**Kick-off: clutch master cylinder**

A car maker needs a clutch master cylinder for a small passenger car: the pump that the pedal pushes to open the clutch through brake fluid. It wants 300,000 a year. It is a cheap part, and cost decides between equal solutions.

**Mounting.** The cylinder goes in from the engine bay. The bulkhead has a 40 mm hole for it and two 12 mm holes, 70 mm apart, one on each side. Two M8 nuts, 8 mm high, are tightened from the cabin to 5 kN each. Bulkhead and pedal bracket are together up to 25 mm thick. Behind the bulkhead there is 65 mm of depth, pipe excluded.

**Pedal.** The arm is 5 mm thick with a 10 mm pin. At rest the pin stands 164 mm, within 1 mm, from the bulkhead's engine side. A pedal stop ends its travel at 27 mm. Its arc tilts the linkage up to 3 degrees each way.

**Work.**
- Deliver 6 cm3 within that travel, at up to 40 bar.
- Be open to the reservoir at rest, and start to pump within 3 mm.
- Need no more than 1300 N at the pin.
- Survive a momentary 980 N pull, from a foot under the pedal.
- Return by itself, without free play at rest.
- Last a million strokes and let no fluid into the cabin.

**Connections.** The reservoir hose has a 7.5 mm bore. The pressure pipe has a push-in plug: nose 6.3, shoulder 9.4, bead 12.8 and neck 9.6 mm. It must come off for service.

**Environment.** DOT 4 fluid, -40 to 120 °C, road dust. Mass below 250 g.

**Our works.** We mould plastics and rubber and have a small metal shop. Our grinders take metal only.

**Design reasoning**

**Bore size from travel and pedal force**

The pin moves 27 mm and may lose 3 mm before pumping starts, so 24 mm must deliver 6 cm3. An 11/16 inch piston (17.46 mm, 239 mm2) gives 5.7 cm3: too little. A 13/16 inch piston (20.64 mm, 335 mm2) needs 1338 N at 40 bar: too much. A 3/4 inch piston, 19.05 mm and 285 mm2, gives 6.8 cm3 and needs 285 × 4 = 1140 N. I take that one, with 30 mm of stroke so that the pedal stop acts first.

The load cases are 1140 N of push with 40 bar in the chamber, and 980 N of pull with no pressure.

**Seals that stand still**

The usual choice is a piston that carries its seals along a smooth bore. A moulded bore needs draft: at 0.6 degrees, a 31.5 mm chamber opens by 0.66 mm in diameter, and the seal would have to follow that at every stroke. A machined metal bore avoids it but adds weight and an operation on 300,000 bodies.

So the piston is a plunger that slides through two fixed lip seals. Only its outside must be smooth and true. The front seal holds the pressure. The rear one keeps reservoir fluid out of the cabin. Both are EPDM, which suits DOT 4.

**The flange sits in the middle**

Housing and guide sleeve together are 105.5 mm long, so they can't all lie within 65 mm behind the bulkhead. The flange therefore sits part way along. The chamber and both ports reach 57 mm behind its face, and the 35 mm barrel passes through the 40 mm hole.

**Open at rest, shut after about 1.7 mm**

Fluid enters by the hose barb and a channel beside the chamber, and reaches the piston between the two seals. At rest it must get past the front lip. A valve inside the piston would add pieces and a spring. Cross holes would need side cores and put sharp edges under the lip. Six short grooves in the piston's nose do the same and are pressed along the mould's pull. They end 3.9 mm from the nose, with 45 degree flanks. After about 1.7 mm of travel their ends have passed the lip.

A spacer ring with an unbroken washer backs the front seal. It leaves 0.15 mm round the piston, a passage of π × 19.2 × 0.15 = 9 mm2. Its teeth let fluid through at any angle.

**Housing and sleeve**

The housing is PA6-GF30, injection moulded over the two studs. The chamber wall is about 3 mm, so 40 bar gives 4 × 20.3 / (2 × 3.0) = 14 MPa. The flange is 9 mm thick, but pockets from its edge split it into two plates, so that it doesn't sink or warp as a slab would.

The guide sleeve, of the same plastic, closes the barrel. Pressure pushes the seal stack against it with 4 × π/4 × (24.4² - 19.05²) = 730 N. A thread would need an unscrewing core for the housing. An ultrasonic weld needs none: its 3 mm band bites 0.35 mm, and over the 2.2 mm below the lead-in the 980 N pull makes 4.6 MPa of shear. An O-ring ahead of the weld keeps the fluid from it.

Six ribs in the chamber and six in the sleeve guide the piston with 0.2 mm of play. Their crests have no draft. At rest the sleeve's ribs hold the piston, at full stroke the chamber's.

**Steel takes the nuts' clamp**

Plastic clamped at 5 kN would creep at 120 °C. Each stud therefore has a 14.5 mm collar that stands 1.2 mm above the flange, and the bulkhead bears on that. The pedal's push reaches each stud as 570 N. Three grooves in its foot give 85 mm2 of ledge, or 7 MPa on the plastic.

**Piston, ball and rod**

In steel the piston would weigh about 70 g against 13 g in phenolic, and would take the cylinder past 250 g. Nylon swells: 1% would use up 0.19 mm of the 0.2 mm of play. So the piston is pressed in phenolic. As we can't grind it, the sealing face is fine-turned, tumbled and polished.

Phenolic is brittle, so nothing on it flexes. The rod's 10.5 mm ball bears in a dish on a solid web. Two PA66-GF50 half shells close behind the ball and snap into windows in the piston. In a pull they bear on a circlip in the sleeve, and the piston only keeps them from spreading.

The rod is 7.5 mm cold-headed steel. A plain rod over the full 130.5 mm from ball to pin would buckle at π² × 210,000 × 155 / 130.5² = 18.9 kN. The glass-filled clevis is moulded over its grooved tail, and the mould sets the length.

**Return spring**

The spring has 1 mm wire and 18 active coils, with a rate of 81,500 / (8 × 11.2³ × 18) = 0.40 N/mm. It is 99 mm free and 57 mm fitted, so it presses with 17 N at rest. That clamps the ball between piston and shells and takes up the free play inside the cylinder. The piston's hollow and a 14 mm pilot on the chamber floor keep it from buckling.

**Pipe connection**

A stainless wire hairpin lies in two slots across the outlet socket. The plug's bead spreads the legs and they close behind it. Pulling the clip out frees the pipe. An O-ring seals on the plug's nose.

**Bought parts and assembly**

Circlip DIN 472 20 × 1 and EPDM O-rings 27 × 2 and 6 × 2 are bought.

1. Mould the housing over the studs and the clevis over the rod.
2. Insert the front seal and press in the spacer.
3. Put the rear seal and O-ring on the sleeve, insert it and weld. With no rod fitted yet, the horn has only a 10 mm neck to clear.
4. Drop in the spring.
5. Pass boot and circlip over the ball, close the shells and snap on the piston.
6. Push this plunger in, fit the circlip and pull the boot over the neck.
7. Fit the outlet O-ring and clip.

**Check against the brief**

- Mounting: met in size. Studs 70 mm apart; 25 mm of stack and an 8 mm nut end at 34.2 mm, and the full thread at 38 mm. The collar overlaps a 12 mm hole by only 1.25 mm a side: 5 kN on its 34 mm2 of flat is 147 MPa and bends its 1.2 mm edge, so the clamp is to be tested and the nuts mustn't be tightened further. That bending is to be worked out first, and the collar thickened if it yields. The stud's foot is drawn round; it needs a knurl or flats, or it may turn with its nut.
- Hole and depth: met, under 36 mm across and 58.2 mm deep.
- Pedal joint: met as drawn. The pin stands 163.8 mm from the bulkhead, which leaves 0.8 mm for the tolerances from stud collar to pin; these are still to be added up. The gap is 5.7 mm at its floor and the holes 10.2 mm.
- Tilt: met, 3.5 degrees at full stroke, where the circlip's lugs limit it.
- Delivery: met, 6.8 cm3 even with late cut-off.
- Pumping within 3 mm: about 1.7 mm nominally. If every tolerance falls the wrong way I estimate 2.8 mm, or 3.0 mm at the pin with its 0.2 mm of play, which leaves no margin. Grooves only 0.3 mm longer would make that 3.3 mm. To be tested on samples, also for being open at rest.
- Pin force: 1140 N plus 28 N of spring. That leaves about 130 N for seal friction; to be tested.
- 40 bar, hot and cold: missed hot, at the outlet socket; the rest is to be tested. The weak spot is the root of the clip slots, at an estimated 60 MPa locally with a knit line near. Hot, a knit line won't hold that, so the socket must be thicker round the slots; by how much is to be worked out, and the clip grows with it. The wall between refill channel and seal seat is also only 1.1 mm thick, over about 4 mm.
- 980 N pull: to be tested. The shells reach an estimated 90 MPa at the loosest fit, the brittle piston 34 MPa as they spread in it, and the sleeve's lip about 50 MPa under the circlip. I expect them to bear that briefly at room temperature, not as a lasting load. At 120 °C PA6-GF30 breaks below 90 MPa, so the shells are moulded in PA66-GF50, which costs more and stiffens their snap arms; whether these go into the piston unbroken is to be tried. That shells and lip bear the pull at 120 °C isn't shown: their hot strength is to be set against these stresses, and whichever falls short made thicker.
- Return: 17 N against an estimated 7 N of seal friction; to be tested.
- No free play at rest: missed by 0.2 mm, the pin's play in the clevis holes. Inside the cylinder the spring takes it up. A pin that turns needs some play, so I ask the buyer whether this may stay.
- A million strokes: to be tested. The spring's stress range is about 350 MPa.
- No fluid in the cabin: to be tested.
- Hose and pipe: met in size. Only 0.5 mm of oversize holds the outlet O-ring in its seat when the pipe is pulled, so it may come out with the plug. A tighter seat or a retainer for it has to be designed before release.
- Dust: a boot covers the piston's open end; to be tested.
- Mass: met, about 200 g.
- 300,000 a year: open. Whether our small metal shop can make the studs, rods, springs and clips and turn the pistons at that rate must be calculated; what it can't make has to be bought.
- Cost: not costed. The undrafted ribs need cores polished along the draw, and the clip slots' steep shut-offs will wear and flash first.

The model below doesn't yet have the thicker socket and its clip, the knurl or flats on the studs' feet, or the tighter seat or retainer for the outlet O-ring, and I won't release it without them. It also waits for the buyer's answer on the pin's play.

design.py (build123d, millimetres) builds the pieces and their assembly, and ends with product, the parts list, where each made piece names the folder of its shop programs. Its other words: bodies: what moves as one, the first standing still; joins: how the copies of a body hold; joints: a tree, each at 0 in the pose drawn; holds_by: the pair that keeps a setting, or hand, or load; flexible: thin and springy; stops: copies that meet at the end of a range; springs: their two ends; order: each copy with the way it comes from, and how far; show: about six seconds of the product at work; stands: false if it is held, hung or bolted down; mounted: what a wall, door or bench holds; part_of: the larger machine; yearly: how many are made in a year; spec: the ratings, loads, sizes and flows of such a product; aside: pushed off its place meanwhile.

FILE: design.py
"""Clutch master cylinder: a plunger that runs through two fixed lip seals in a moulded housing."""
from math import cos, radians, sin, tan

from build123d import *

# Along the cylinder z = 0 is the flange's face; +z points to the pedal, -z into the engine bay.

DRAFT = 0.6
SLOPE = tan(radians(DRAFT))
PISTON_D, STROKE = 19.05, 30  # 3/4 inch bore, 8 cm3 a stroke

# Flange: three pairs of parallel edges, cored from its rim
STUD_SPAN, STUD_ANGLE, LOBE_R = 70, -50, 13
STUD_X, STUD_Y = STUD_SPAN / 2 * cos(radians(STUD_ANGLE)), STUD_SPAN / 2 * sin(radians(STUD_ANGLE))
EDGE_ANGLE, CORNER_ANGLE, CORNER_R, BLEND_R = 63, 43, 6, 20
EDGE_OFFSET = LOBE_R - STUD_SPAN / 2 * cos(radians(EDGE_ANGLE - STUD_ANGLE))
FLANGE_T, FRONT_PLATE, POCKET_T = 9, 3.2, 3.5
POCKETS = [(-21, -1), (1, 29), (30.2, 36)]  # from and to, across the flange
HUB_R, BOSS_R, SPINE_T = 17, 8, 4  # what the pockets leave standing
BOSS_D, BOSS_H = 15.6, 5  # behind the flange, round each stud's foot
LOBE_SLOT_R, LOBE_SLOT_W, LOBE_SLOT_ARC = 9.4, 2.6, 110  # coring behind each stud
RING_D, RING_H = 40, 1
BARREL_D, BARREL_END, SEAM = 34.5, 36, 0.5

# Stepped bore
WIDE_D, GALLERY_D, SEAT_D, CHAMBER_D, BODY_D = 30, 27, 24.4, 19.6, 25.6
GUIDE_D, RIBS, RIB_W = 19.25, 6, 2.8  # polished ribs in chamber and sleeve guide the piston; their crests have no draft
SEAL_H, KNOB_H, KNOB_SQUEEZE, WASHER_T, SPACER_H = 4, 0.7, 0.2, 2.3, 4.7
SEAL_Z = -3.5
STEP_Z, SLEEVE_Z = SEAL_Z + WASHER_T, SEAL_Z + SPACER_H
SEAT_Z = SEAL_Z - SEAL_H - KNOB_H + KNOB_SQUEEZE
NOSE_Z = SEAT_Z - 1.5
FLOOR_Z = NOSE_Z - STROKE
PILOT_D, PILOT_H = 9.2, 14

# Outlet: socket for the pressure pipe's plug
SOCKET_D, SOCKET_END, CLIP_Z, CLIP_TURN = 22.5, -57, -50, -57
PLUG_D, PLUG_NOSE_D, PLUG_NOSE_L = 13, 6.5, 2.5  # for a plug with nose 6.3, shoulder 9.4, bead 12.8 and neck 9.6
OUTLET_D, WAIST_D, SLOT_FLOOR = 4, 17.6, 4.9
ORING_BORE, ORING_CORD, ORING_SEAT_D, ORING_Z = 6, 2, 9.5, -43  # the plug's nose squeezes an O-ring 6 x 2 by 20%
CLIP_WIRE, CLIP_R, CLIP_HOOK, CLIP_FLARE, CLIP_TIP = 1.3, 2.6, 41, 35, 2.6
CLIP_BOW_R, CLIP_BACK, CLIP_FRONT = SLOT_FLOOR + CLIP_WIRE / 2, 12, 10.1  # the legs' straight, from the axis

# Inlet: barb for a hose of 7.5 mm bore, and a channel from it past the primary seal
INLET_Z, INLET_L, INLET_ROOT_D, INLET_D, INLET_BORE, HOSE_L, BARB_D, BARB_L = -19.5, 26, 10.5, 8, 4, 14, 9.2, 4
CHANNEL_T, CHANNEL_ARC, CHANNEL_BOSS_D = 1.6, 10, 14
CHANNEL_R = (WIDE_D - CHANNEL_T) / 2 - 0.05
INLET = Plane((-CHANNEL_R, 0, INLET_Z), (0, 1, 0), (-1, 0, 0))

# Studs: M8 x 1.25 for the nuts of the pedal bracket
STUD_D, STUD_PITCH, STUD_L, THREAD_FROM, THREAD_TO = 8, 1.25, 43.5, 4, 39
STUD_COLLAR_D, STUD_COLLAR_T, STUD_SHOULDER_D, POINT_D, TIP_D = 14.5, 1.2, 10.5, 6.4, 3
FOOT_D, FOOT_L, FOOT_GROOVE_D, FOOT_GROOVE_W, FOOT_GROOVE_Z = 10, 12, 8, 1.6, (-8.8, -5.8, -2.8)

# Guide sleeve: it is welded in before the plunger is fitted, to a set depth that leaves the seam open under its collar
COLLAR_T = 2
COLLAR_Z = BARREL_END + SEAM + COLLAR_T
CUP_D, SLEEVE_D, LAND_L, LAND_PLAY = 24.6, 27.1, 1.5, 0.05
CUP_Z = SLEEVE_Z + SEAL_H + 0.4
SLEEVE_RING_BORE, GLAND_L = 27, 2.8  # an O-ring 27 x 2, squeezed by 25%, keeps the fluid from the weld
WELD_L, WELD_BITE, TRAP_L = 3, 0.35, 3  # shear joint; the bite melts and runs into the trap
NECK_D, NECK_GROOVE_D, NECK_END, STOP_Z = 24.6, 23.6, 48.5, 45.5
CIRCLIP_D, CIRCLIP_GROOVE_D, CIRCLIP_GROOVE_W, CIRCLIP_T = 20, 21, 1.1, 1  # DIN 472 20 x 1
CIRCLIP_BACK, CIRCLIP_END, CIRCLIP_LUG, CIRCLIP_EYE, CIRCLIP_GAP = 2.3, 1.3, 4.1, 2, 64
NICK_W, NICK_DEPTH = 0.8, 0.3

# Seals and spacer
LIP_IN, LIP_OUT, HEEL_GAP, SEAL_BACK, LIP_T, KNOBS, KNOB_W = 0.45, 0.3, 0.45, 1.7, 1, 8, 2
WASHER_D, WASHER_BORE, WASHER_LAND, WASHER_RELIEF = 24.35, 19.35, 0.8, 0.8
TEETH, TOOTH_W, SPACER_RIM_T, SPACER_PLAY, CRUSH_R, CRUSH = 12, 2.4, 1.5, 0.15, 0.5, 0.04
GATE_FLAT_X = WIDE_D / 2 - 0.7  # a flat on the spacer's rim keeps the gate's vestige off the housing's bore

# Piston, ball socket and spring
BALL_D, BALL_Z, SWING = 10.5, 34.5, 3.5
SHELL_COLLAR_D, SHELL_COLLAR_T, SHELL_D, SHELL_PLAY = 18.8, 3.5, 14.2, 0.12
SHELL_GAP = 0.5  # end play of the shells in the piston: at rest the spring clamps the ball between piston and shells
PISTON_L = STOP_Z - SHELL_COLLAR_T - SHELL_GAP - NOSE_Z
SKIRT_L, ANVIL_D, ANVIL_H, DISH_R = 7.5, 10, 4.5, 5.35
ARM_W, ARM_T, ARM_SLIT, ARM_ROOT, CATCH_Z, BARB_H, BARB_RAMP, CATCH_PLAY = 2.4, 1.1, 0.8, -5.5, 3.6, 0.5, 2, 0.3  # from the ball's centre
WINDOW_W, WINDOW_L, TAIL_L, LEAD_IN = 3.8, 2.8, 5.5, (0.6, 1.4)
HOLLOW_D, HOLLOW_L, HOLLOW_R = 12.8, 27, 1
GROOVES, GROOVE_W, GROOVE_DEPTH, GROOVE_L, GROOVE_FLANK = 6, 1, 1, 3.9, 45
SPRING_WIRE, SPRING_D, SPRING_COILS, SPRING_FREE = 1, 12.2, 18, 99
SPRING_L = STROKE + HOLLOW_L

# Boot
BOOT_D, VALLEY_D, CUFF_D, CUFF_Z, CUFF_END = 28, 19, 26, 42, 47.2
FOLDS, FOLD_Z, FOLD_PITCH, FOLD_R = 4, 49, 11.5, 1.6
BOOT_END, BOOT_NOSE_D, VENT_D, VENT_R = 92.5, 9.5, 1.3, 9
BOOT_WALL, BEAD_L, CUFF_STRETCH, NOSE_STRETCH = 1, 2.6, 0.5, 0.3
CUFF_SEAT_Z = CUFF_Z + BEAD_L + 0.2  # beyond its bead the cuff seals on a seamless land of the sleeve's neck

# Pushrod and clevis, for a pedal arm of 5 mm and a pin of 10 mm
ROD_D, CLEVIS_Z = 7.5, 119.5
ROD_GROOVE_D, ROD_IN_CLEVIS, ROD_GROOVES = 6.3, 21, (4, 15.5)
ROD_L = CLEVIS_Z + ROD_IN_CLEVIS - BALL_Z
ROD_GROOVE_Z = [BOOT_END - BEAD_L - BALL_Z, *(CLEVIS_Z - BALL_Z + z for z in ROD_GROOVES)]
CLEVIS_NECK_D, BRIDGE_Z, GAP_Z, PIN_Z = 13.5, 20.5, 25, 45.5
FORK_W, FORK_H, GAP, EYE_D, EYE_H, PIN_D = 16.5, 14.5, 6, 22, 17, 10.2
CHEEK_W, LUG_Z, LUG_X, LUG_R = 19, 37.5, 9.5, 2
MARK_D, MARK_DEPTH, MARK_SPAN, STAMP_Z = 3, 0.15, 17, 3.5

PITCH, ROLL, ROD_TURN, BOOT_TURN, SLEEVE_TURN = 5, 90 - EDGE_ANGLE, -42, -18, -18
POSE = Pos(0, 0, EDGE_OFFSET * cos(radians(PITCH))) * Rot(90 + PITCH, 0, 0) * Rot(0, 0, ROLL)
UP = (Align.CENTER, Align.CENTER, Align.MIN)


def section(*points):
    """Half section through the axis, from (radius, z) or (radius, z, corner radius)."""
    with BuildSketch(Plane.XZ) as sketch:
        Polygon(*[p[:2] for p in points], align=None)
        for r, z, corner in [p for p in points if len(p) == 3]:
            fillet(sketch.vertices().sort_by_distance((r, z, 0))[0], corner)
    return sketch.sketch


def wide_r(z):
    """Radius of the housing's wide bore."""
    return WIDE_D / 2 + (z - SEAL_Z) * SLOPE


def flange_blank():
    """Slab of the flange's thickness; its back has draft to both sides."""
    with BuildPart() as slab:
        with BuildSketch(Plane.YZ):
            back = STUD_SPAN * SLOPE - FLANGE_T
            Polygon((-STUD_SPAN, 0), (-STUD_SPAN, back), (0, -FLANGE_T), (STUD_SPAN, back), (STUD_SPAN, 0), align=None)
        extrude(amount=STUD_SPAN, both=True)
    return slab.part


def flange_pockets():
    """The three pockets on one side of the flange."""
    with BuildPart() as pockets:
        with BuildSketch(Plane.YZ.offset(STUD_X + LOBE_R)):
            for start, end in POCKETS:
                with Locations(((start + end) / 2, -FRONT_PLATE - POCKET_T / 2)):
                    Rectangle(end - start, POCKET_T)
        extrude(amount=-2 * STUD_X - LOBE_R, taper=DRAFT)
        with BuildSketch():
            Circle(HUB_R)
            with PolarLocations(STUD_SPAN / 2, 2, STUD_ANGLE):
                Circle(BOSS_R)
            # a spine from stud to stud, and what lies in the lee of hub and bosses
            spine = [(SPINE_T / 2 + y * STUD_X / STUD_Y, y) for y in (STUD_Y + BOSS_R + 0.3, 0, HUB_R + 0.3, -STUD_Y)]
            Polygon((-STUD_SPAN, STUD_Y), (STUD_X, STUD_Y), (STUD_X + 1, STUD_Y + BOSS_R), *spine[:2], (1, HUB_R), *spine[2:],
                    (BOSS_R - 2 - STUD_X, -STUD_Y), (BOSS_R - 2 - STUD_X, LOBE_R - STUD_Y), (-STUD_SPAN, LOBE_R - STUD_Y), align=None)
        extrude(amount=-FLANGE_T, mode=Mode.SUBTRACT)
    return pockets.part


def lobe_slots():
    """Outline of the coring in the back of each lobe."""
    with BuildSketch() as slots:
        with PolarLocations(STUD_SPAN / 2, 2, STUD_ANGLE):
            SlotArc(Edge.make_circle(LOBE_SLOT_R, start_angle=-LOBE_SLOT_ARC / 2, end_angle=LOBE_SLOT_ARC / 2), LOBE_SLOT_W)
    return slots.sketch


def guide_ribs(root, tip):
    """Ribs along a bore, from z = root to z = tip; their flanks have draft, their crests lie on a true cylinder."""
    with BuildPart() as ribs:
        with BuildSketch(Plane.XY.offset(root)):
            with PolarLocations(GUIDE_D / 2 + 0.6, RIBS):
                Rectangle(RIB_W, RIB_W)
        extrude(amount=tip - root, taper=DRAFT)
        Cylinder(GUIDE_D / 2, 2 * abs(root), mode=Mode.SUBTRACT)
    return ribs.part


def housing_bore():
    """Sleeve seat, refill gallery, seal seat with its lead-in, ribbed pressure chamber with the spring's pilot, and the refill channel."""
    with BuildPart() as bore:
        revolve(section((0, BARREL_END), (wide_r(BARREL_END) + 0.3, BARREL_END), (wide_r(BARREL_END - 0.8), BARREL_END - 0.8),
                        (WIDE_D / 2, SEAL_Z), (GALLERY_D / 2 + 0.1, SEAL_Z), (GALLERY_D / 2, STEP_Z),
                        (SEAT_D / 2 + LIP_OUT + 0.2, STEP_Z), (SEAT_D / 2 + 0.05, STEP_Z - 1.3), (SEAT_D / 2, SEAT_Z),
                        (CHAMBER_D / 2 + (SEAT_Z - FLOOR_Z) * SLOPE, SEAT_Z), (CHAMBER_D / 2, FLOOR_Z, 0.5),
                        (PILOT_D / 2 + 0.2, FLOOR_Z), (PILOT_D / 2, FLOOR_Z + PILOT_H, 1), (0, FLOOR_Z + PILOT_H)), Axis.Z)
        add(guide_ribs(FLOOR_Z, SEAT_Z), mode=Mode.SUBTRACT)
        with BuildSketch(Plane.XY.offset(STEP_Z)):
            SlotArc(Edge.make_circle(CHANNEL_R, start_angle=180 - CHANNEL_ARC / 2, end_angle=180 + CHANNEL_ARC / 2), CHANNEL_T)
        extrude(amount=INLET_Z - STEP_Z, taper=DRAFT)
    return bore.part


def socket_bore():
    """Outlet hole, pilot bore for the plug's nose, O-ring seat, lead-in and the room for the plug's bead."""
    top, seat, seat_r = FLOOR_Z + PILOT_H, ORING_Z + ORING_CORD / 2, ORING_SEAT_D / 2
    return section((0, top), (OUTLET_D / 2, top), (OUTLET_D / 2 + PILOT_H * SLOPE, seat + PLUG_NOSE_L + 0.6),
                   (PLUG_NOSE_D / 2, seat + PLUG_NOSE_L), (PLUG_NOSE_D / 2, seat), (seat_r, seat), (seat_r + 0.03, seat - 3.5),
                   (PLUG_D / 2, CLIP_Z + 2.3), (PLUG_D / 2 + 0.1, SOCKET_END + 0.6), (PLUG_D / 2 + 0.6, SOCKET_END), (0, SOCKET_END))


def clip_slot():
    """Round-bottomed slot for one leg of the clip."""
    width = CLIP_WIRE + 0.2
    with BuildPart() as slot:
        with BuildSketch(Rot(0, 0, CLIP_TURN) * Plane.YZ.offset(-SOCKET_D).location):
            with Locations((SLOT_FLOOR + width / 2, CLIP_Z)):
                Circle(width / 2)
                Trapezoid(width + 0.6, SOCKET_D / 2, 88.5, rotation=90, align=(Align.CENTER, Align.MAX))
        extrude(amount=2 * SOCKET_D)
    return slot.part


def inlet_bore():
    return INLET.location * section((0, 0), (INLET_BORE / 2, 0), (INLET_BORE / 2 + INLET_L * SLOPE, INLET_L), (0, INLET_L))


def make_housing():
    root_r = BARREL_D / 2 + BARREL_END * SLOPE
    with BuildPart() as housing:
        with BuildSketch():
            Rectangle(2 * (STUD_X + LOBE_R), 2 * STUD_SPAN)
            for angle in (EDGE_ANGLE, CORNER_ANGLE):
                Rectangle(2 * EDGE_OFFSET, 2 * STUD_SPAN, rotation=angle, mode=Mode.INTERSECT)
            corners = vertices().sort_by_distance((0, 0, 0))
            for k, radius in enumerate((BLEND_R, CORNER_R, LOBE_R)):
                fillet([vertices().sort_by_distance(v)[0] for v in corners[2 * k:2 * k + 2]], radius)
        extrude(amount=-FLANGE_T)
        add(flange_blank(), mode=Mode.INTERSECT)
        with PolarLocations(0, 2):
            add(flange_pockets(), mode=Mode.SUBTRACT)
        extrude(Pos(0, 0, -FLANGE_T) * lobe_slots(), FLANGE_T - FRONT_PLATE, taper=1, mode=Mode.SUBTRACT)
        with BuildSketch(Plane.XY.offset(1 - FLANGE_T)):
            with PolarLocations(STUD_SPAN / 2, 2, STUD_ANGLE):
                Circle(BOSS_D / 2)
        extrude(amount=-1 - BOSS_H, taper=1)
        # barrel, pressure body and outlet socket
        revolve(section((0, BARREL_END), (BARREL_D / 2, BARREL_END), (root_r, RING_H, 0.6), (RING_D / 2 - 0.3, RING_H), (RING_D / 2, 0),
                        (HUB_R - 0.5, -1), (HUB_R - 0.5, 1 - FLANGE_T), (BODY_D / 2 + 0.3, -FLANGE_T - 3, 3),
                        (BODY_D / 2, FLOOR_Z - 1, 2), (WAIST_D / 2, FLOOR_Z - 5, 1), (SOCKET_D / 2, CLIP_Z + 2.3, 1),
                        (SOCKET_D / 2, SOCKET_END, 0.8), (0, SOCKET_END)), Axis.Z)
        with BuildSketch(Plane.XY.offset(RING_H)):  # the seam along the barrel is a fine ridge
            with Locations((root_r - 0.4, 0)):
                Circle(0.55)
        extrude(amount=BARREL_END - RING_H, dir=(-SLOPE, 0, 1))
        # inlet, on a boss round the refill channel
        boss_r, boss_end = CHANNEL_BOSS_D / 2, INLET_Z - INLET_ROOT_D / 2 - 2
        boss = Pos(boss_r - HUB_R - 0.3, 0)
        revolve(boss * section((0, 1 - FLANGE_T), (boss_r, 1 - FLANGE_T), (boss_r, boss_end + 3, 2), (boss_r - 6, boss_end - 3), (0, boss_end - 3)),
                Axis(boss.position, (0, 0, 1)))
        revolve(INLET.location * section((0, -2), (INLET_ROOT_D / 2, -2), (INLET_ROOT_D / 2, INLET_L - HOSE_L),
                                         (INLET_D / 2, INLET_L - HOSE_L, 1), (INLET_D / 2, INLET_L - BARB_L - 0.6),
                                         (BARB_D / 2, INLET_L - BARB_L), (INLET_D / 2 - 0.6, INLET_L), (0, INLET_L)),
                Axis(INLET.origin, INLET.z_dir))
        add(housing_bore(), mode=Mode.SUBTRACT)
        revolve(socket_bore(), Axis.Z, mode=Mode.SUBTRACT)
        revolve(inlet_bore(), Axis(INLET.origin, INLET.z_dir), mode=Mode.SUBTRACT)
        with PolarLocations(0, 2):
            add(clip_slot(), mode=Mode.SUBTRACT)
        with PolarLocations(STUD_SPAN / 2, 2, STUD_ANGLE):
            add(make_stud(), mode=Mode.SUBTRACT)
    return housing.part


def ring_groove(d, z, width):
    """Half section of a groove that is rolled down to diameter d."""
    return section((d / 2, z), (2 * d, z), (2 * d, z + width), (d / 2, z + width))


def make_stud():
    """Collar on z = 0; the foot is moulded into the flange, where its knurled head and two ribs take the pedal's thrust."""
    with BuildPart() as stud:
        revolve(section((0, -FOOT_L), (FOOT_D / 2, -FOOT_L, 0.4), (FOOT_D / 2, 0),
                        (STUD_COLLAR_D / 2, 0), (STUD_COLLAR_D / 2, STUD_COLLAR_T, 0.4), (STUD_SHOULDER_D / 2 + 0.4, STUD_COLLAR_T),
                        (STUD_SHOULDER_D / 2, STUD_COLLAR_T + 0.5), (STUD_D / 2, STUD_COLLAR_T + 0.5, 0.8), (STUD_D / 2, THREAD_TO - 1),
                        (POINT_D / 2, THREAD_TO), (POINT_D / 2, STUD_L - 2.2), (TIP_D / 2, STUD_L), (0, STUD_L)), Axis.Z)
        for z in FOOT_GROOVE_Z:
            revolve(ring_groove(FOOT_GROOVE_D, z, FOOT_GROOVE_W), Axis.Z, mode=Mode.SUBTRACT)
    return stud.part


def lip_gaps():
    """Gaps in the circlip's lip, one behind each rib, through which the mould forms the ribs' ends."""
    with BuildPart() as gaps:
        with BuildSketch(Plane.XY.offset(STOP_Z)):
            with PolarLocations(CIRCLIP_D / 2, RIBS):
                Rectangle(RIB_W, RIB_W + 0.2)
        extrude(amount=NECK_END - STOP_Z, taper=-3)
        Cylinder(CIRCLIP_GROOVE_D / 2, 2 * NECK_END, mode=Mode.INTERSECT)
    return gaps.part


def make_guide_sleeve():
    """Cup for the secondary seal, O-ring gland, two centring lands, flash trap, weld band, collar and neck for the boot."""
    weld_z, band_r, r = BARREL_END - WELD_L, wide_r(BARREL_END) + WELD_BITE, SLEEVE_D / 2
    front, rear, lip = SLEEVE_Z + GLAND_L, weld_z - TRAP_L - LAND_L, STOP_Z + CIRCLIP_GROOVE_W
    front_r, rear_r = wide_r(front) - LAND_PLAY, wide_r(rear) - LAND_PLAY
    with BuildPart() as sleeve:
        revolve(section((CUP_D / 2 + 0.05, SLEEVE_Z), (r, SLEEVE_Z), (r, front), (front_r, front), (front_r, front + LAND_L),
                        (r, front + 3 * LAND_L), (r, rear - 2 * LAND_L), (rear_r, rear), (rear_r, rear + LAND_L),
                        (r, rear + LAND_L + 0.3, 0.5), (r, weld_z - 1.3, 0.5), (band_r, weld_z), (band_r, BARREL_END + SEAM),
                        (BARREL_D / 2, BARREL_END + SEAM), (BARREL_D / 2, COLLAR_Z - 0.3, 0.3), (NECK_D / 2, COLLAR_Z, 0.8),
                        (NECK_D / 2, CUFF_Z - 0.2), (NECK_GROOVE_D / 2, CUFF_Z), (NECK_GROOVE_D / 2, CUFF_Z + BEAD_L),
                        (NECK_D / 2, CUFF_SEAT_Z), (NECK_D / 2, CUFF_END - 0.4), (NECK_D / 2 - 0.6, NECK_END),
                        (CIRCLIP_D / 2 + 0.3, NECK_END), (CIRCLIP_D / 2, NECK_END - 0.6), (CIRCLIP_D / 2, lip), (CIRCLIP_GROOVE_D / 2, lip),
                        (CIRCLIP_GROOVE_D / 2 + (lip - CUP_Z) * SLOPE, CUP_Z), (CUP_D / 2, CUP_Z)), Axis.Z)
        add(guide_ribs(STOP_Z, CUP_Z))  # the circlip lies between their ends and the lip
        add(lip_gaps(), mode=Mode.SUBTRACT)
        with Locations((0, 0, COLLAR_Z - 0.3 - NICK_DEPTH)):  # two nicks in the collar's face
            with PolarLocations(NECK_D / 2 + 1, 2, 90):
                Box(BARREL_D / 2, NICK_W, COLLAR_T, align=(Align.MIN, Align.CENTER, Align.MIN), mode=Mode.SUBTRACT)
    return sleeve.part

def make_circlip():
    """As it lies in its groove."""
    r = CIRCLIP_GROOVE_D / 2
    with BuildPart() as circlip:
        with BuildSketch():
            Circle(r)
            with Locations(((CIRCLIP_BACK - CIRCLIP_END) / 2, 0)):
                Circle(r - (CIRCLIP_BACK + CIRCLIP_END) / 2, mode=Mode.SUBTRACT)
            Polygon((0, 0), *[(2 * r, side * 2 * r * tan(radians(CIRCLIP_GAP / 2))) for side in (-1, 1)], align=None, mode=Mode.SUBTRACT)
            with PolarLocations(r - CIRCLIP_LUG / 2, 2, -CIRCLIP_GAP / 2, 2 * CIRCLIP_GAP):
                Circle(CIRCLIP_LUG / 2 - 0.05)
                Circle(CIRCLIP_EYE / 2, mode=Mode.SUBTRACT)
        extrude(amount=CIRCLIP_T)
    return circlip.part

def lip_seal(seat_d):
    """Grooved ring with its back on z = 0; both lips are drawn free, a little into what they seal."""
    inner, outer = PISTON_D / 2, seat_d / 2
    middle, band = (inner + HEEL_GAP + outer - 0.05) / 2, 0.4 - SEAL_H
    with BuildPart() as seal:
        revolve(section((inner + HEEL_GAP, 0), (outer - 0.05, 0), (outer - 0.05, -SEAL_BACK), (outer + LIP_OUT, band),
                        (outer + LIP_OUT - 0.15, -SEAL_H), (outer + LIP_OUT - LIP_T, -SEAL_H),
                        (middle + 0.2, -SEAL_BACK), (middle - 0.2, -SEAL_BACK), (inner - LIP_IN + LIP_T, -SEAL_H),
                        (inner - LIP_IN + 0.15, -SEAL_H), (inner - LIP_IN, band), (inner + HEEL_GAP, -SEAL_BACK)), Axis.Z)
    return seal.part


def make_primary_seal():
    with BuildPart() as seal:
        add(lip_seal(SEAT_D))
        with BuildSketch(Plane.XY.offset(-SEAL_H)):  # knobs let pressure into the groove, and take up the stack's play
            with PolarLocations(SEAT_D / 2 + LIP_OUT - LIP_T / 2 - 0.1, KNOBS):
                Rectangle(LIP_T - 0.3, KNOB_W)
        extrude(amount=-KNOB_H)
    return seal.part


def make_secondary_seal():
    return lip_seal(CUP_D)


def make_spacer_ring():
    """An unbroken washer plugs the seat and backs the primary seal; teeth join it to a rim that bears on the sleeve.

    Fluid runs round under the rim, in between the teeth and along the piston, however the ring is turned."""
    bore, relief, outer = WASHER_BORE / 2, WASHER_BORE / 2 + WASHER_RELIEF, WASHER_D / 2
    rim_r, rim_z = WIDE_D / 2 - SPACER_PLAY, SPACER_H - SPACER_RIM_T
    with BuildPart() as spacer:
        revolve(section((bore, 0, 0.15), (outer, 0), (outer, WASHER_T), (relief, WASHER_T), (bore, WASHER_LAND)), Axis.Z)
        revolve(section((CUP_D / 2, rim_z), (rim_r, rim_z), (rim_r, SPACER_H), (CUP_D / 2 + 0.1, SPACER_H)), Axis.Z)
        tooth = section((relief + 0.1, WASHER_T), (outer - 0.1, WASHER_T), (SLEEVE_D / 2, rim_z), (SLEEVE_D / 2, SPACER_H), (relief + 0.2, SPACER_H))
        for k in range(TEETH):
            extrude(Rot(0, 0, k * 360 / TEETH) * tooth, TOOTH_W / 2, both=True)
        with Locations((0, 0, rim_z)):  # crush ribs hold it a little deeper while the sleeve is welded; the first pressure seats it
            with PolarLocations(wide_r(SLEEVE_Z) + CRUSH - CRUSH_R, TEETH):
                Cylinder(CRUSH_R, SPACER_RIM_T, align=UP)
        split(bisect_by=Plane.YZ.offset(GATE_FLAT_X), keep=Keep.BOTTOM)  # the gate's flat, in place of one crush rib
    return spacer.part


def piston_windows():
    """Two windows for the shells' barbs, in the dry end that never reaches the seals."""
    with BuildPart() as windows:
        with BuildSketch(Plane.XZ.offset(SHELL_D / 2 - 1)):
            with Locations((0, BALL_Z - NOSE_Z + CATCH_Z + CATCH_PLAY - WINDOW_L / 2)):
                RectangleRounded(WINDOW_W, WINDOW_L, 0.7)
        extrude(amount=PISTON_D / 2, taper=-1)
        mirror(about=Plane.XZ)
    return windows.part


def piston(*skin):
    """Piston with its nose on z = 0; skin: its sealing face. The ball bears in the dish of a solid anvil."""
    r, ball = PISTON_D / 2, BALL_Z - NOSE_Z
    floor = ball - SKIRT_L - SHELL_GAP
    with BuildPart() as part:
        revolve(section((0, HOLLOW_L), (HOLLOW_D / 2, HOLLOW_L, HOLLOW_R), (HOLLOW_D / 2 + HOLLOW_L * SLOPE, 0, 0.8), (r - LEAD_IN[0], 0, 0.4),
                        *skin, (r, PISTON_L - TAIL_L), (r - TAIL_L * tan(radians(1)), PISTON_L),
                        (SHELL_D / 2 + 0.6, PISTON_L), (SHELL_D / 2, PISTON_L - 0.8), (SHELL_D / 2 - (PISTON_L - floor) * SLOPE, floor, 0.5),
                        (ANVIL_D / 2 + 0.1, floor, 0.5), (ANVIL_D / 2, floor + ANVIL_H), (0, floor + ANVIL_H)), Axis.Z)
        with Locations((0, 0, ball + DISH_R - BALL_D / 2)):
            Sphere(DISH_R, mode=Mode.SUBTRACT)
        add(piston_windows(), mode=Mode.SUBTRACT)
        # refill grooves bridge the primary lip at rest; their flanks and ends are ramps, and tumbling rounds the edges
        with BuildSketch(*[place * Rot(0, 1.5, 0) * Plane.YZ.location for place in PolarLocations(r - GROOVE_DEPTH - 0.1, GROOVES)]):
            SlotOverall(2 * (GROOVE_L - GROOVE_DEPTH * tan(radians(GROOVE_FLANK))), GROOVE_W, rotation=90)
        extrude(amount=2 * GROOVE_DEPTH, taper=-GROOVE_FLANK, mode=Mode.SUBTRACT)
    return part.part


def make_piston():
    return piston((PISTON_D / 2, LEAD_IN[1]))


def make_socket_shell():
    """Half of the ball's keeper, about the ball's centre. Its collar takes a pull to the circlip; a barbed arm draws the piston along."""
    top, r, ball = STOP_Z - BALL_Z, SHELL_D / 2 - SHELL_PLAY, BALL_D / 2
    neck, mouth = top - SHELL_COLLAR_T, ROD_D / 2 + 0.1
    with BuildPart() as shell:
        revolve(section((mouth + top * tan(radians(SWING + 1)), top), (SHELL_COLLAR_D / 2, top), (SHELL_COLLAR_D / 2, neck), (r, neck, 0.5),
                        (r - (neck + SKIRT_L) * SLOPE, 1 - SKIRT_L), (r - 0.6, -SKIRT_L), (ball + 0.1, -SKIRT_L), (ball + 0.1, 0), (mouth, 0)), Axis.Z, 180)
        Sphere(ball, mode=Mode.SUBTRACT)
        with BuildSketch(Plane.XZ.offset(-SHELL_D)):
            with Locations((0, ARM_ROOT)):
                RectangleRounded(ARM_W + 2 * ARM_SLIT, CATCH_Z + ARM_SLIT - ARM_ROOT, ARM_SLIT, align=(Align.CENTER, Align.MIN))
        extrude(amount=SHELL_D, mode=Mode.SUBTRACT)
        back = r - 0.2
        arm = section((back - ARM_T, ARM_ROOT), (back, ARM_ROOT), (back, CATCH_Z - BARB_RAMP), (SHELL_D / 2 + BARB_H, CATCH_Z - 0.4),
                      (SHELL_D / 2 + BARB_H, CATCH_Z), (back - ARM_T, CATCH_Z))
        extrude(Rot(0, 0, 90) * arm, ARM_W / 2, both=True)
    return shell.part


def make_return_spring():
    with BuildPart() as spring:
        Cylinder(SPRING_D / 2, SPRING_L, align=UP)
        Cylinder(SPRING_D / 2 - SPRING_WIRE, SPRING_L, align=UP, mode=Mode.SUBTRACT)
    return spring.part


def make_pushrod():
    """About the ball's centre; one groove takes the boot, two key the clevis."""
    with BuildPart() as rod:
        revolve(section((0, 0), (ROD_D / 2, 0), (ROD_D / 2, ROD_L, 0.4), (0, ROD_L)), Axis.Z)
        Sphere(BALL_D / 2)
        for z in ROD_GROOVE_Z:
            revolve(ring_groove(ROD_GROOVE_D, z, BEAD_L), Axis.Z, mode=Mode.SUBTRACT)
    return rod.part


def clevis_gap():
    with BuildPart() as gap:
        with BuildSketch(Plane.XY.offset(GAP_Z)):
            Rectangle(2 * EYE_D, GAP - 0.3)
        extrude(amount=PIN_Z, taper=-DRAFT)
        fillet(edges().filter_by(Axis.X).group_by(Axis.Z)[0], 0.8)
    return gap.part


def make_clevis():
    """From the mouth of its neck; the pedal pin lies along y."""
    with BuildPart() as clevis:
        with BuildSketch(Plane.XZ):
            with BuildLine():
                Polyline((0, BRIDGE_Z), (FORK_W / 2, BRIDGE_Z), (CHEEK_W / 2, LUG_Z - LUG_R - 0.5),
                         (EYE_D / 2 - 0.3, LUG_Z - LUG_R - 0.2), (EYE_D / 2 - 0.3, PIN_Z), (0, PIN_Z))
                mirror(about=Plane.YZ)
            make_face()
            with Locations((LUG_X, LUG_Z), (-LUG_X, LUG_Z)):  # lugs for the pin's retaining clip
                Circle(LUG_R)
        extrude(amount=FORK_H / 2, both=True, taper=1)
        with BuildSketch(Plane.XZ):
            with Locations((0, PIN_Z)):
                Circle(EYE_D / 2)
        extrude(amount=EYE_H / 2, both=True, taper=1)
        revolve(section((0, 0), (CLEVIS_NECK_D / 2, 0, 0.6), (CLEVIS_NECK_D / 2, BRIDGE_Z - 0.6, 0.8),
                        (FORK_H / 2 - 0.1, BRIDGE_Z + 0.3), (0, BRIDGE_Z + 0.3)), Axis.Z)
        add(clevis_gap(), mode=Mode.SUBTRACT)
        with Locations(*[Plane((0, side * EYE_H / 2, PIN_Z), (1, 0, 0), (0, side, 0)) for side in (1, -1)]):
            CounterSinkHole(PIN_D / 2, PIN_D / 2 + 0.4, EYE_H / 2, 90)
            with GridLocations(MARK_SPAN, 0, 2, 1):  # ejector marks
                Hole(MARK_D / 2, MARK_DEPTH)
        with Locations(Plane((0, CLEVIS_NECK_D / 2, STAMP_Z), z_dir=(0, 1, 0))):  # date stamp's seat
            Hole(MARK_D / 2 + 0.3, 3 * MARK_DEPTH)
        with Locations((0, 0, BALL_Z - CLEVIS_Z)):
            add(make_pushrod(), mode=Mode.SUBTRACT)
    return clevis.part


def boot_skin(inset):
    """The folds, from the cuff to the last crest; inset 0 is the outside, the wall the inside."""
    lean = (BOOT_D - VALLEY_D + 2) / FOLD_PITCH
    step = inset * (1 + lean ** 2) ** 0.5
    points = [(CUFF_D / 2 - step, CUFF_END, 0.6 + inset)]
    for k in range(FOLDS):
        z = FOLD_Z + k * FOLD_PITCH
        points += [(BOOT_D / 2 + 0.5 - step, z, FOLD_R - inset), (VALLEY_D / 2 - 0.5 - step, z + FOLD_PITCH / 2, FOLD_R - BOOT_WALL + inset)]
    return points[:-1]


def boot_room():
    """Inside of the boot: a bead for the sleeve's groove, the folds, a bead for the rod's groove."""
    bead, neck, rod = NECK_GROOVE_D / 2 - CUFF_STRETCH, NECK_D / 2 - CUFF_STRETCH, ROD_GROOVE_D / 2 - NOSE_STRETCH
    return section((0, CUFF_Z), (bead, CUFF_Z), (bead, CUFF_Z + BEAD_L), (neck, CUFF_SEAT_Z),
                   *boot_skin(BOOT_WALL), (BOOT_NOSE_D / 2 + 1, BOOT_END - BEAD_L), (rod, BOOT_END - BEAD_L), (rod, BOOT_END), (0, BOOT_END))


def boot_outside():
    return section((0, CUFF_Z), (CUFF_D / 2, CUFF_Z, 0.5), *boot_skin(0), (BOOT_NOSE_D / 2, BOOT_END, 0.8), (0, BOOT_END))


def make_boot():
    with BuildPart() as boot:
        revolve(boot_outside(), Axis.Z)
        revolve(boot_room(), Axis.Z, mode=Mode.SUBTRACT)
        with Locations((VENT_R, 0, BOOT_END)):
            Hole(VENT_D / 2, FOLD_PITCH * 0.7)
    return boot.part


def clip_path():
    """A hairpin: its straight legs cross the bore behind the plug's bead, hook in behind the socket and flare at the tips."""
    with BuildLine() as path:
        bow = JernArc((-CLIP_BACK - CLIP_BOW_R, 0), (0, 1), CLIP_BOW_R, -90)
        leg = PolarLine(bow @ 1, CLIP_BACK + CLIP_FRONT, 0)
        hook = JernArc(leg @ 1, leg % 1, CLIP_R, -CLIP_HOOK)
        flare = JernArc(hook @ 1, hook % 1, CLIP_R, CLIP_HOOK + CLIP_FLARE)
        PolarLine(flare @ 1, CLIP_TIP, CLIP_FLARE)
        mirror(about=Plane.XZ)
    return path.wire()


def make_outlet_clip():
    path = clip_path()
    with BuildPart() as clip:
        with BuildSketch(Plane(path @ 0, z_dir=path % 0)):
            Circle(CLIP_WIRE / 2)
        sweep(path=path)
    return clip.part


def make_o_ring(bore):
    with BuildPart() as ring:
        Torus((bore + ORING_CORD) / 2, ORING_CORD / 2)
    return ring.part


def at(z, turn=0):
    return POSE * Pos(0, 0, z) * Rot(0, 0, turn)


def point(x, y, z):
    return list((POSE * Pos(x, y, z)).position)


def way(x, y, z):
    return list(Vector(point(x, y, z)) - POSE.position)


if __name__ == "__main__":
    stud, shell = make_stud(), make_socket_shell()
    assembly = Compound(children=[
        POSE * make_housing(),  # Housing-1
        *[POSE * Pos(side * STUD_X, side * STUD_Y) * stud for side in (1, -1)],  # Stud
        at(0, SLEEVE_TURN) * make_guide_sleeve(),  # Guide sleeve-1
        at(SLEEVE_Z + GLAND_L - ORING_CORD / 2) * make_o_ring(SLEEVE_RING_BORE),  # Sleeve O-ring-1
        at(SEAL_Z) * make_primary_seal(),  # Primary seal-1
        at(SEAL_Z, 180 / TEETH) * make_spacer_ring(),  # Spacer ring-1
        at(CUP_Z) * make_secondary_seal(),  # Secondary seal-1
        at(FLOOR_Z) * make_return_spring(),  # Return spring-1
        at(NOSE_Z) * make_piston(),  # Piston-1
        *[at(BALL_Z, turn) * shell for turn in (0, 180)],  # Socket shell
        at(STOP_Z, SLEEVE_TURN) * make_circlip(),  # Circlip-1
        at(BALL_Z, ROD_TURN) * make_pushrod(),  # Pushrod-1
        at(CLEVIS_Z, ROD_TURN) * make_clevis(),  # Clevis-1
        at(0, BOOT_TURN) * make_boot(),  # Boot-1
        at(ORING_Z) * make_o_ring(ORING_BORE),  # Outlet O-ring-1
        at(CLIP_Z, CLIP_TURN) * make_outlet_clip(),  # Outlet clip-1
    ])

PEDAL, ENGINE = way(0, 0, 1), way(0, 0, -1)
BOOT_BACK = {"Boot-1": way(0, 0, STOP_Z - CUFF_Z + 5)}  # the boot is slid up the rod until the circlip is in
product = {
    "name": "Clutch master cylinder",
    "yearly": 300000,
    "pieces": {
        "Housing": {"folder": "housing", "material": "PA6-GF30", "finish": "#1b1b1d plastic"},
        "Stud": {"folder": "stud", "material": "bolt steel 23MnB4", "finish": "zinc steel"},
        "Guide sleeve": {"folder": "guide_sleeve", "material": "PA6-GF30", "finish": "#1b1b1d plastic"},
        "Primary seal": {"folder": "primary_seal", "material": "rubber EPDM", "finish": "black rubber"},
        "Spacer ring": {"folder": "spacer_ring", "material": "PA6-GF30", "finish": "white plastic"},
        "Secondary seal": {"folder": "secondary_seal", "material": "rubber EPDM", "finish": "black rubber"},
        "Return spring": {"folder": "return_spring", "material": "spring steel", "finish": "steel"},
        "Piston": {"folder": "piston", "material": "bakelite", "finish": "#5a3a22 plastic"},
        "Socket shell": {"folder": "socket_shell", "material": "PA66-GF50", "finish": "white plastic"},
        "Pushrod": {"folder": "pushrod", "material": "cold-heading steel C10C", "finish": "zinc steel"},
        "Clevis": {"folder": "clevis", "material": "PA6-GF30", "finish": "#3b332d plastic"},
        "Boot": {"folder": "boot", "material": "rubber EPDM", "finish": "black rubber"},
        "Circlip": {"bought": "circlip DIN 472 20x1", "material": "spring steel", "finish": "blackened steel", "flexible": True},
        "Sleeve O-ring": {"bought": "ORING 27x2", "material": "rubber EPDM"},
        "Outlet O-ring": {"bought": "ORING 6x2", "material": "rubber EPDM"},
        "Outlet clip": {"folder": "outlet_clip", "material": "stainless spring steel 301", "finish": "stainless steel", "flexible": True},
    },
    "bodies": {"housing": ["Housing-1"], "piston": ["Piston-1", "Socket shell-1", "Socket shell-2"], "rod": ["Pushrod-1", "Clevis-1"]},
    "joins": [
        ["Housing-1", "Stud-1", "overmould"], ["Housing-1", "Stud-2", "overmould"], ["Clevis-1", "Pushrod-1", "overmould"],
        ["Guide sleeve-1", "Housing-1", "weld"],  # ultrasonic shear joint, tight all round
        ["Spacer ring-1", "Housing-1", "press"],  # on its crush ribs
        ["Socket shell-1", "Piston-1", "snap"], ["Socket shell-2", "Piston-1", "snap"],
        ["Outlet O-ring-1", "Housing-1", "press"],  # 0.5 larger than its seat
        ["Circlip-1", "Guide sleeve-1", "snap"], ["Boot-1", "Guide sleeve-1", "snap"], ["Outlet clip-1", "Housing-1", "snap"],
    ],
    "joints": [
        {"name": "stroke", "type": "slide", "on": "housing", "moves": "piston", "at": point(0, 0, BALL_Z), "axis": ENGINE, "range": [0, STROKE]},
        {"name": "swing", "type": "ball", "on": "piston", "moves": "rod", "at": point(0, 0, BALL_Z), "axis": PEDAL, "range": [-SWING, SWING], "holds_by": "hand"},
    ],
    "stops": [{"joint": "stroke", "at": 0, "between": ["Socket shell-1", "Circlip-1"]},
              {"joint": "stroke", "at": STROKE, "between": ["Piston-1", "Housing-1"]}],
    "springs": [{"copy": "Return spring-1", "from": ["housing", point(0, 0, FLOOR_Z)], "to": ["piston", point(0, 0, FLOOR_Z + SPRING_L)]},
                # a bellows of next to no force, with one bead in the sleeve's groove and one in the rod's
                {"copy": "Boot-1", "from": ["housing", point(0, 0, CUFF_Z)], "to": ["rod", point(0, 0, BOOT_END)]}],
    "order": [
        {"put": ["Stud-1", "Stud-2"]},
        {"put": ["Housing-1"], "from": ENGINE, "travel": FOOT_L + 5},  # it is moulded round the studs
        {"put": ["Primary seal-1"], "from": PEDAL, "travel": 50},
        {"put": ["Spacer ring-1"], "from": PEDAL, "travel": 45},
        {"group": "sleeve", "steps": [
            {"put": ["Guide sleeve-1"]},
            {"put": ["Secondary seal-1"], "from": ENGINE, "travel": 10},
            {"put": ["Sleeve O-ring-1"], "from": ENGINE, "travel": 10}]},
        {"put": ["@sleeve"], "from": PEDAL, "travel": 40},  # welded now, while the horn has only the neck to clear
        {"put": ["Return spring-1"], "from": PEDAL, "travel": 90},
        {"group": "plunger", "steps": [
            {"put": ["Pushrod-1"]},
            {"put": ["Clevis-1"], "from": PEDAL, "travel": 25},  # it is moulded round the rod
            {"put": ["Boot-1"], "from": ENGINE, "travel": 70},
            {"put": ["Circlip-1"], "from": ENGINE, "travel": 20},
            {"put": ["Socket shell-1"], "from": way(0, 1, 0), "travel": 20, "aside": BOOT_BACK},
            {"put": ["Socket shell-2"], "from": way(0, -1, 0), "travel": 20, "aside": BOOT_BACK},
            {"put": ["Piston-1"], "from": ENGINE, "travel": 20}]},
        {"put": ["@plunger"], "from": PEDAL, "travel": 60},  # the piston's lead-in meets both seals from their heels
        {"put": ["Outlet O-ring-1"], "from": ENGINE, "travel": 15},
        {"put": ["Outlet clip-1"], "from": way(-cos(radians(CLIP_TURN)), -sin(radians(CLIP_TURN)), 0), "travel": 35},
    ],
    "show": [{"move": {"stroke": STROKE, "swing.tilt": 2}, "seconds": 1.5}, {"move": {"stroke": 0, "swing.tilt": 0}, "seconds": 1.5}] * 2,
    "stands": False, "mounted": ["Stud-1", "Stud-2"], "part_of": "car's clutch pedal box",
    "spec": {
        "grams": 200,
        "mates": [["Stud-1", "M8"], ["Stud-2", "M8"]],
        "loads": [{"in": "Housing-1", "bar": 40},
                  {"on": "Clevis-1", "newtons": 1140, "way": ENGINE, "at": point(0, 0, CLEVIS_Z + PIN_Z)},
                  {"on": "Clevis-1", "newtons": 980, "way": PEDAL, "at": point(0, 0, CLEVIS_Z + PIN_Z)}],
        # the 40 bar stand only ahead of the primary seal; the inlet side is open to the reservoir
        "flows": [{"of": "brake fluid", "bar": 40, "in": point(*(INLET.origin + INLET.z_dir * (INLET_L - 2))),
                   "out": point(0, 0, ORING_Z - 3), "open": {"stroke": 0}, "shut": {"stroke": 3}, "bore": 2}],
    },
}
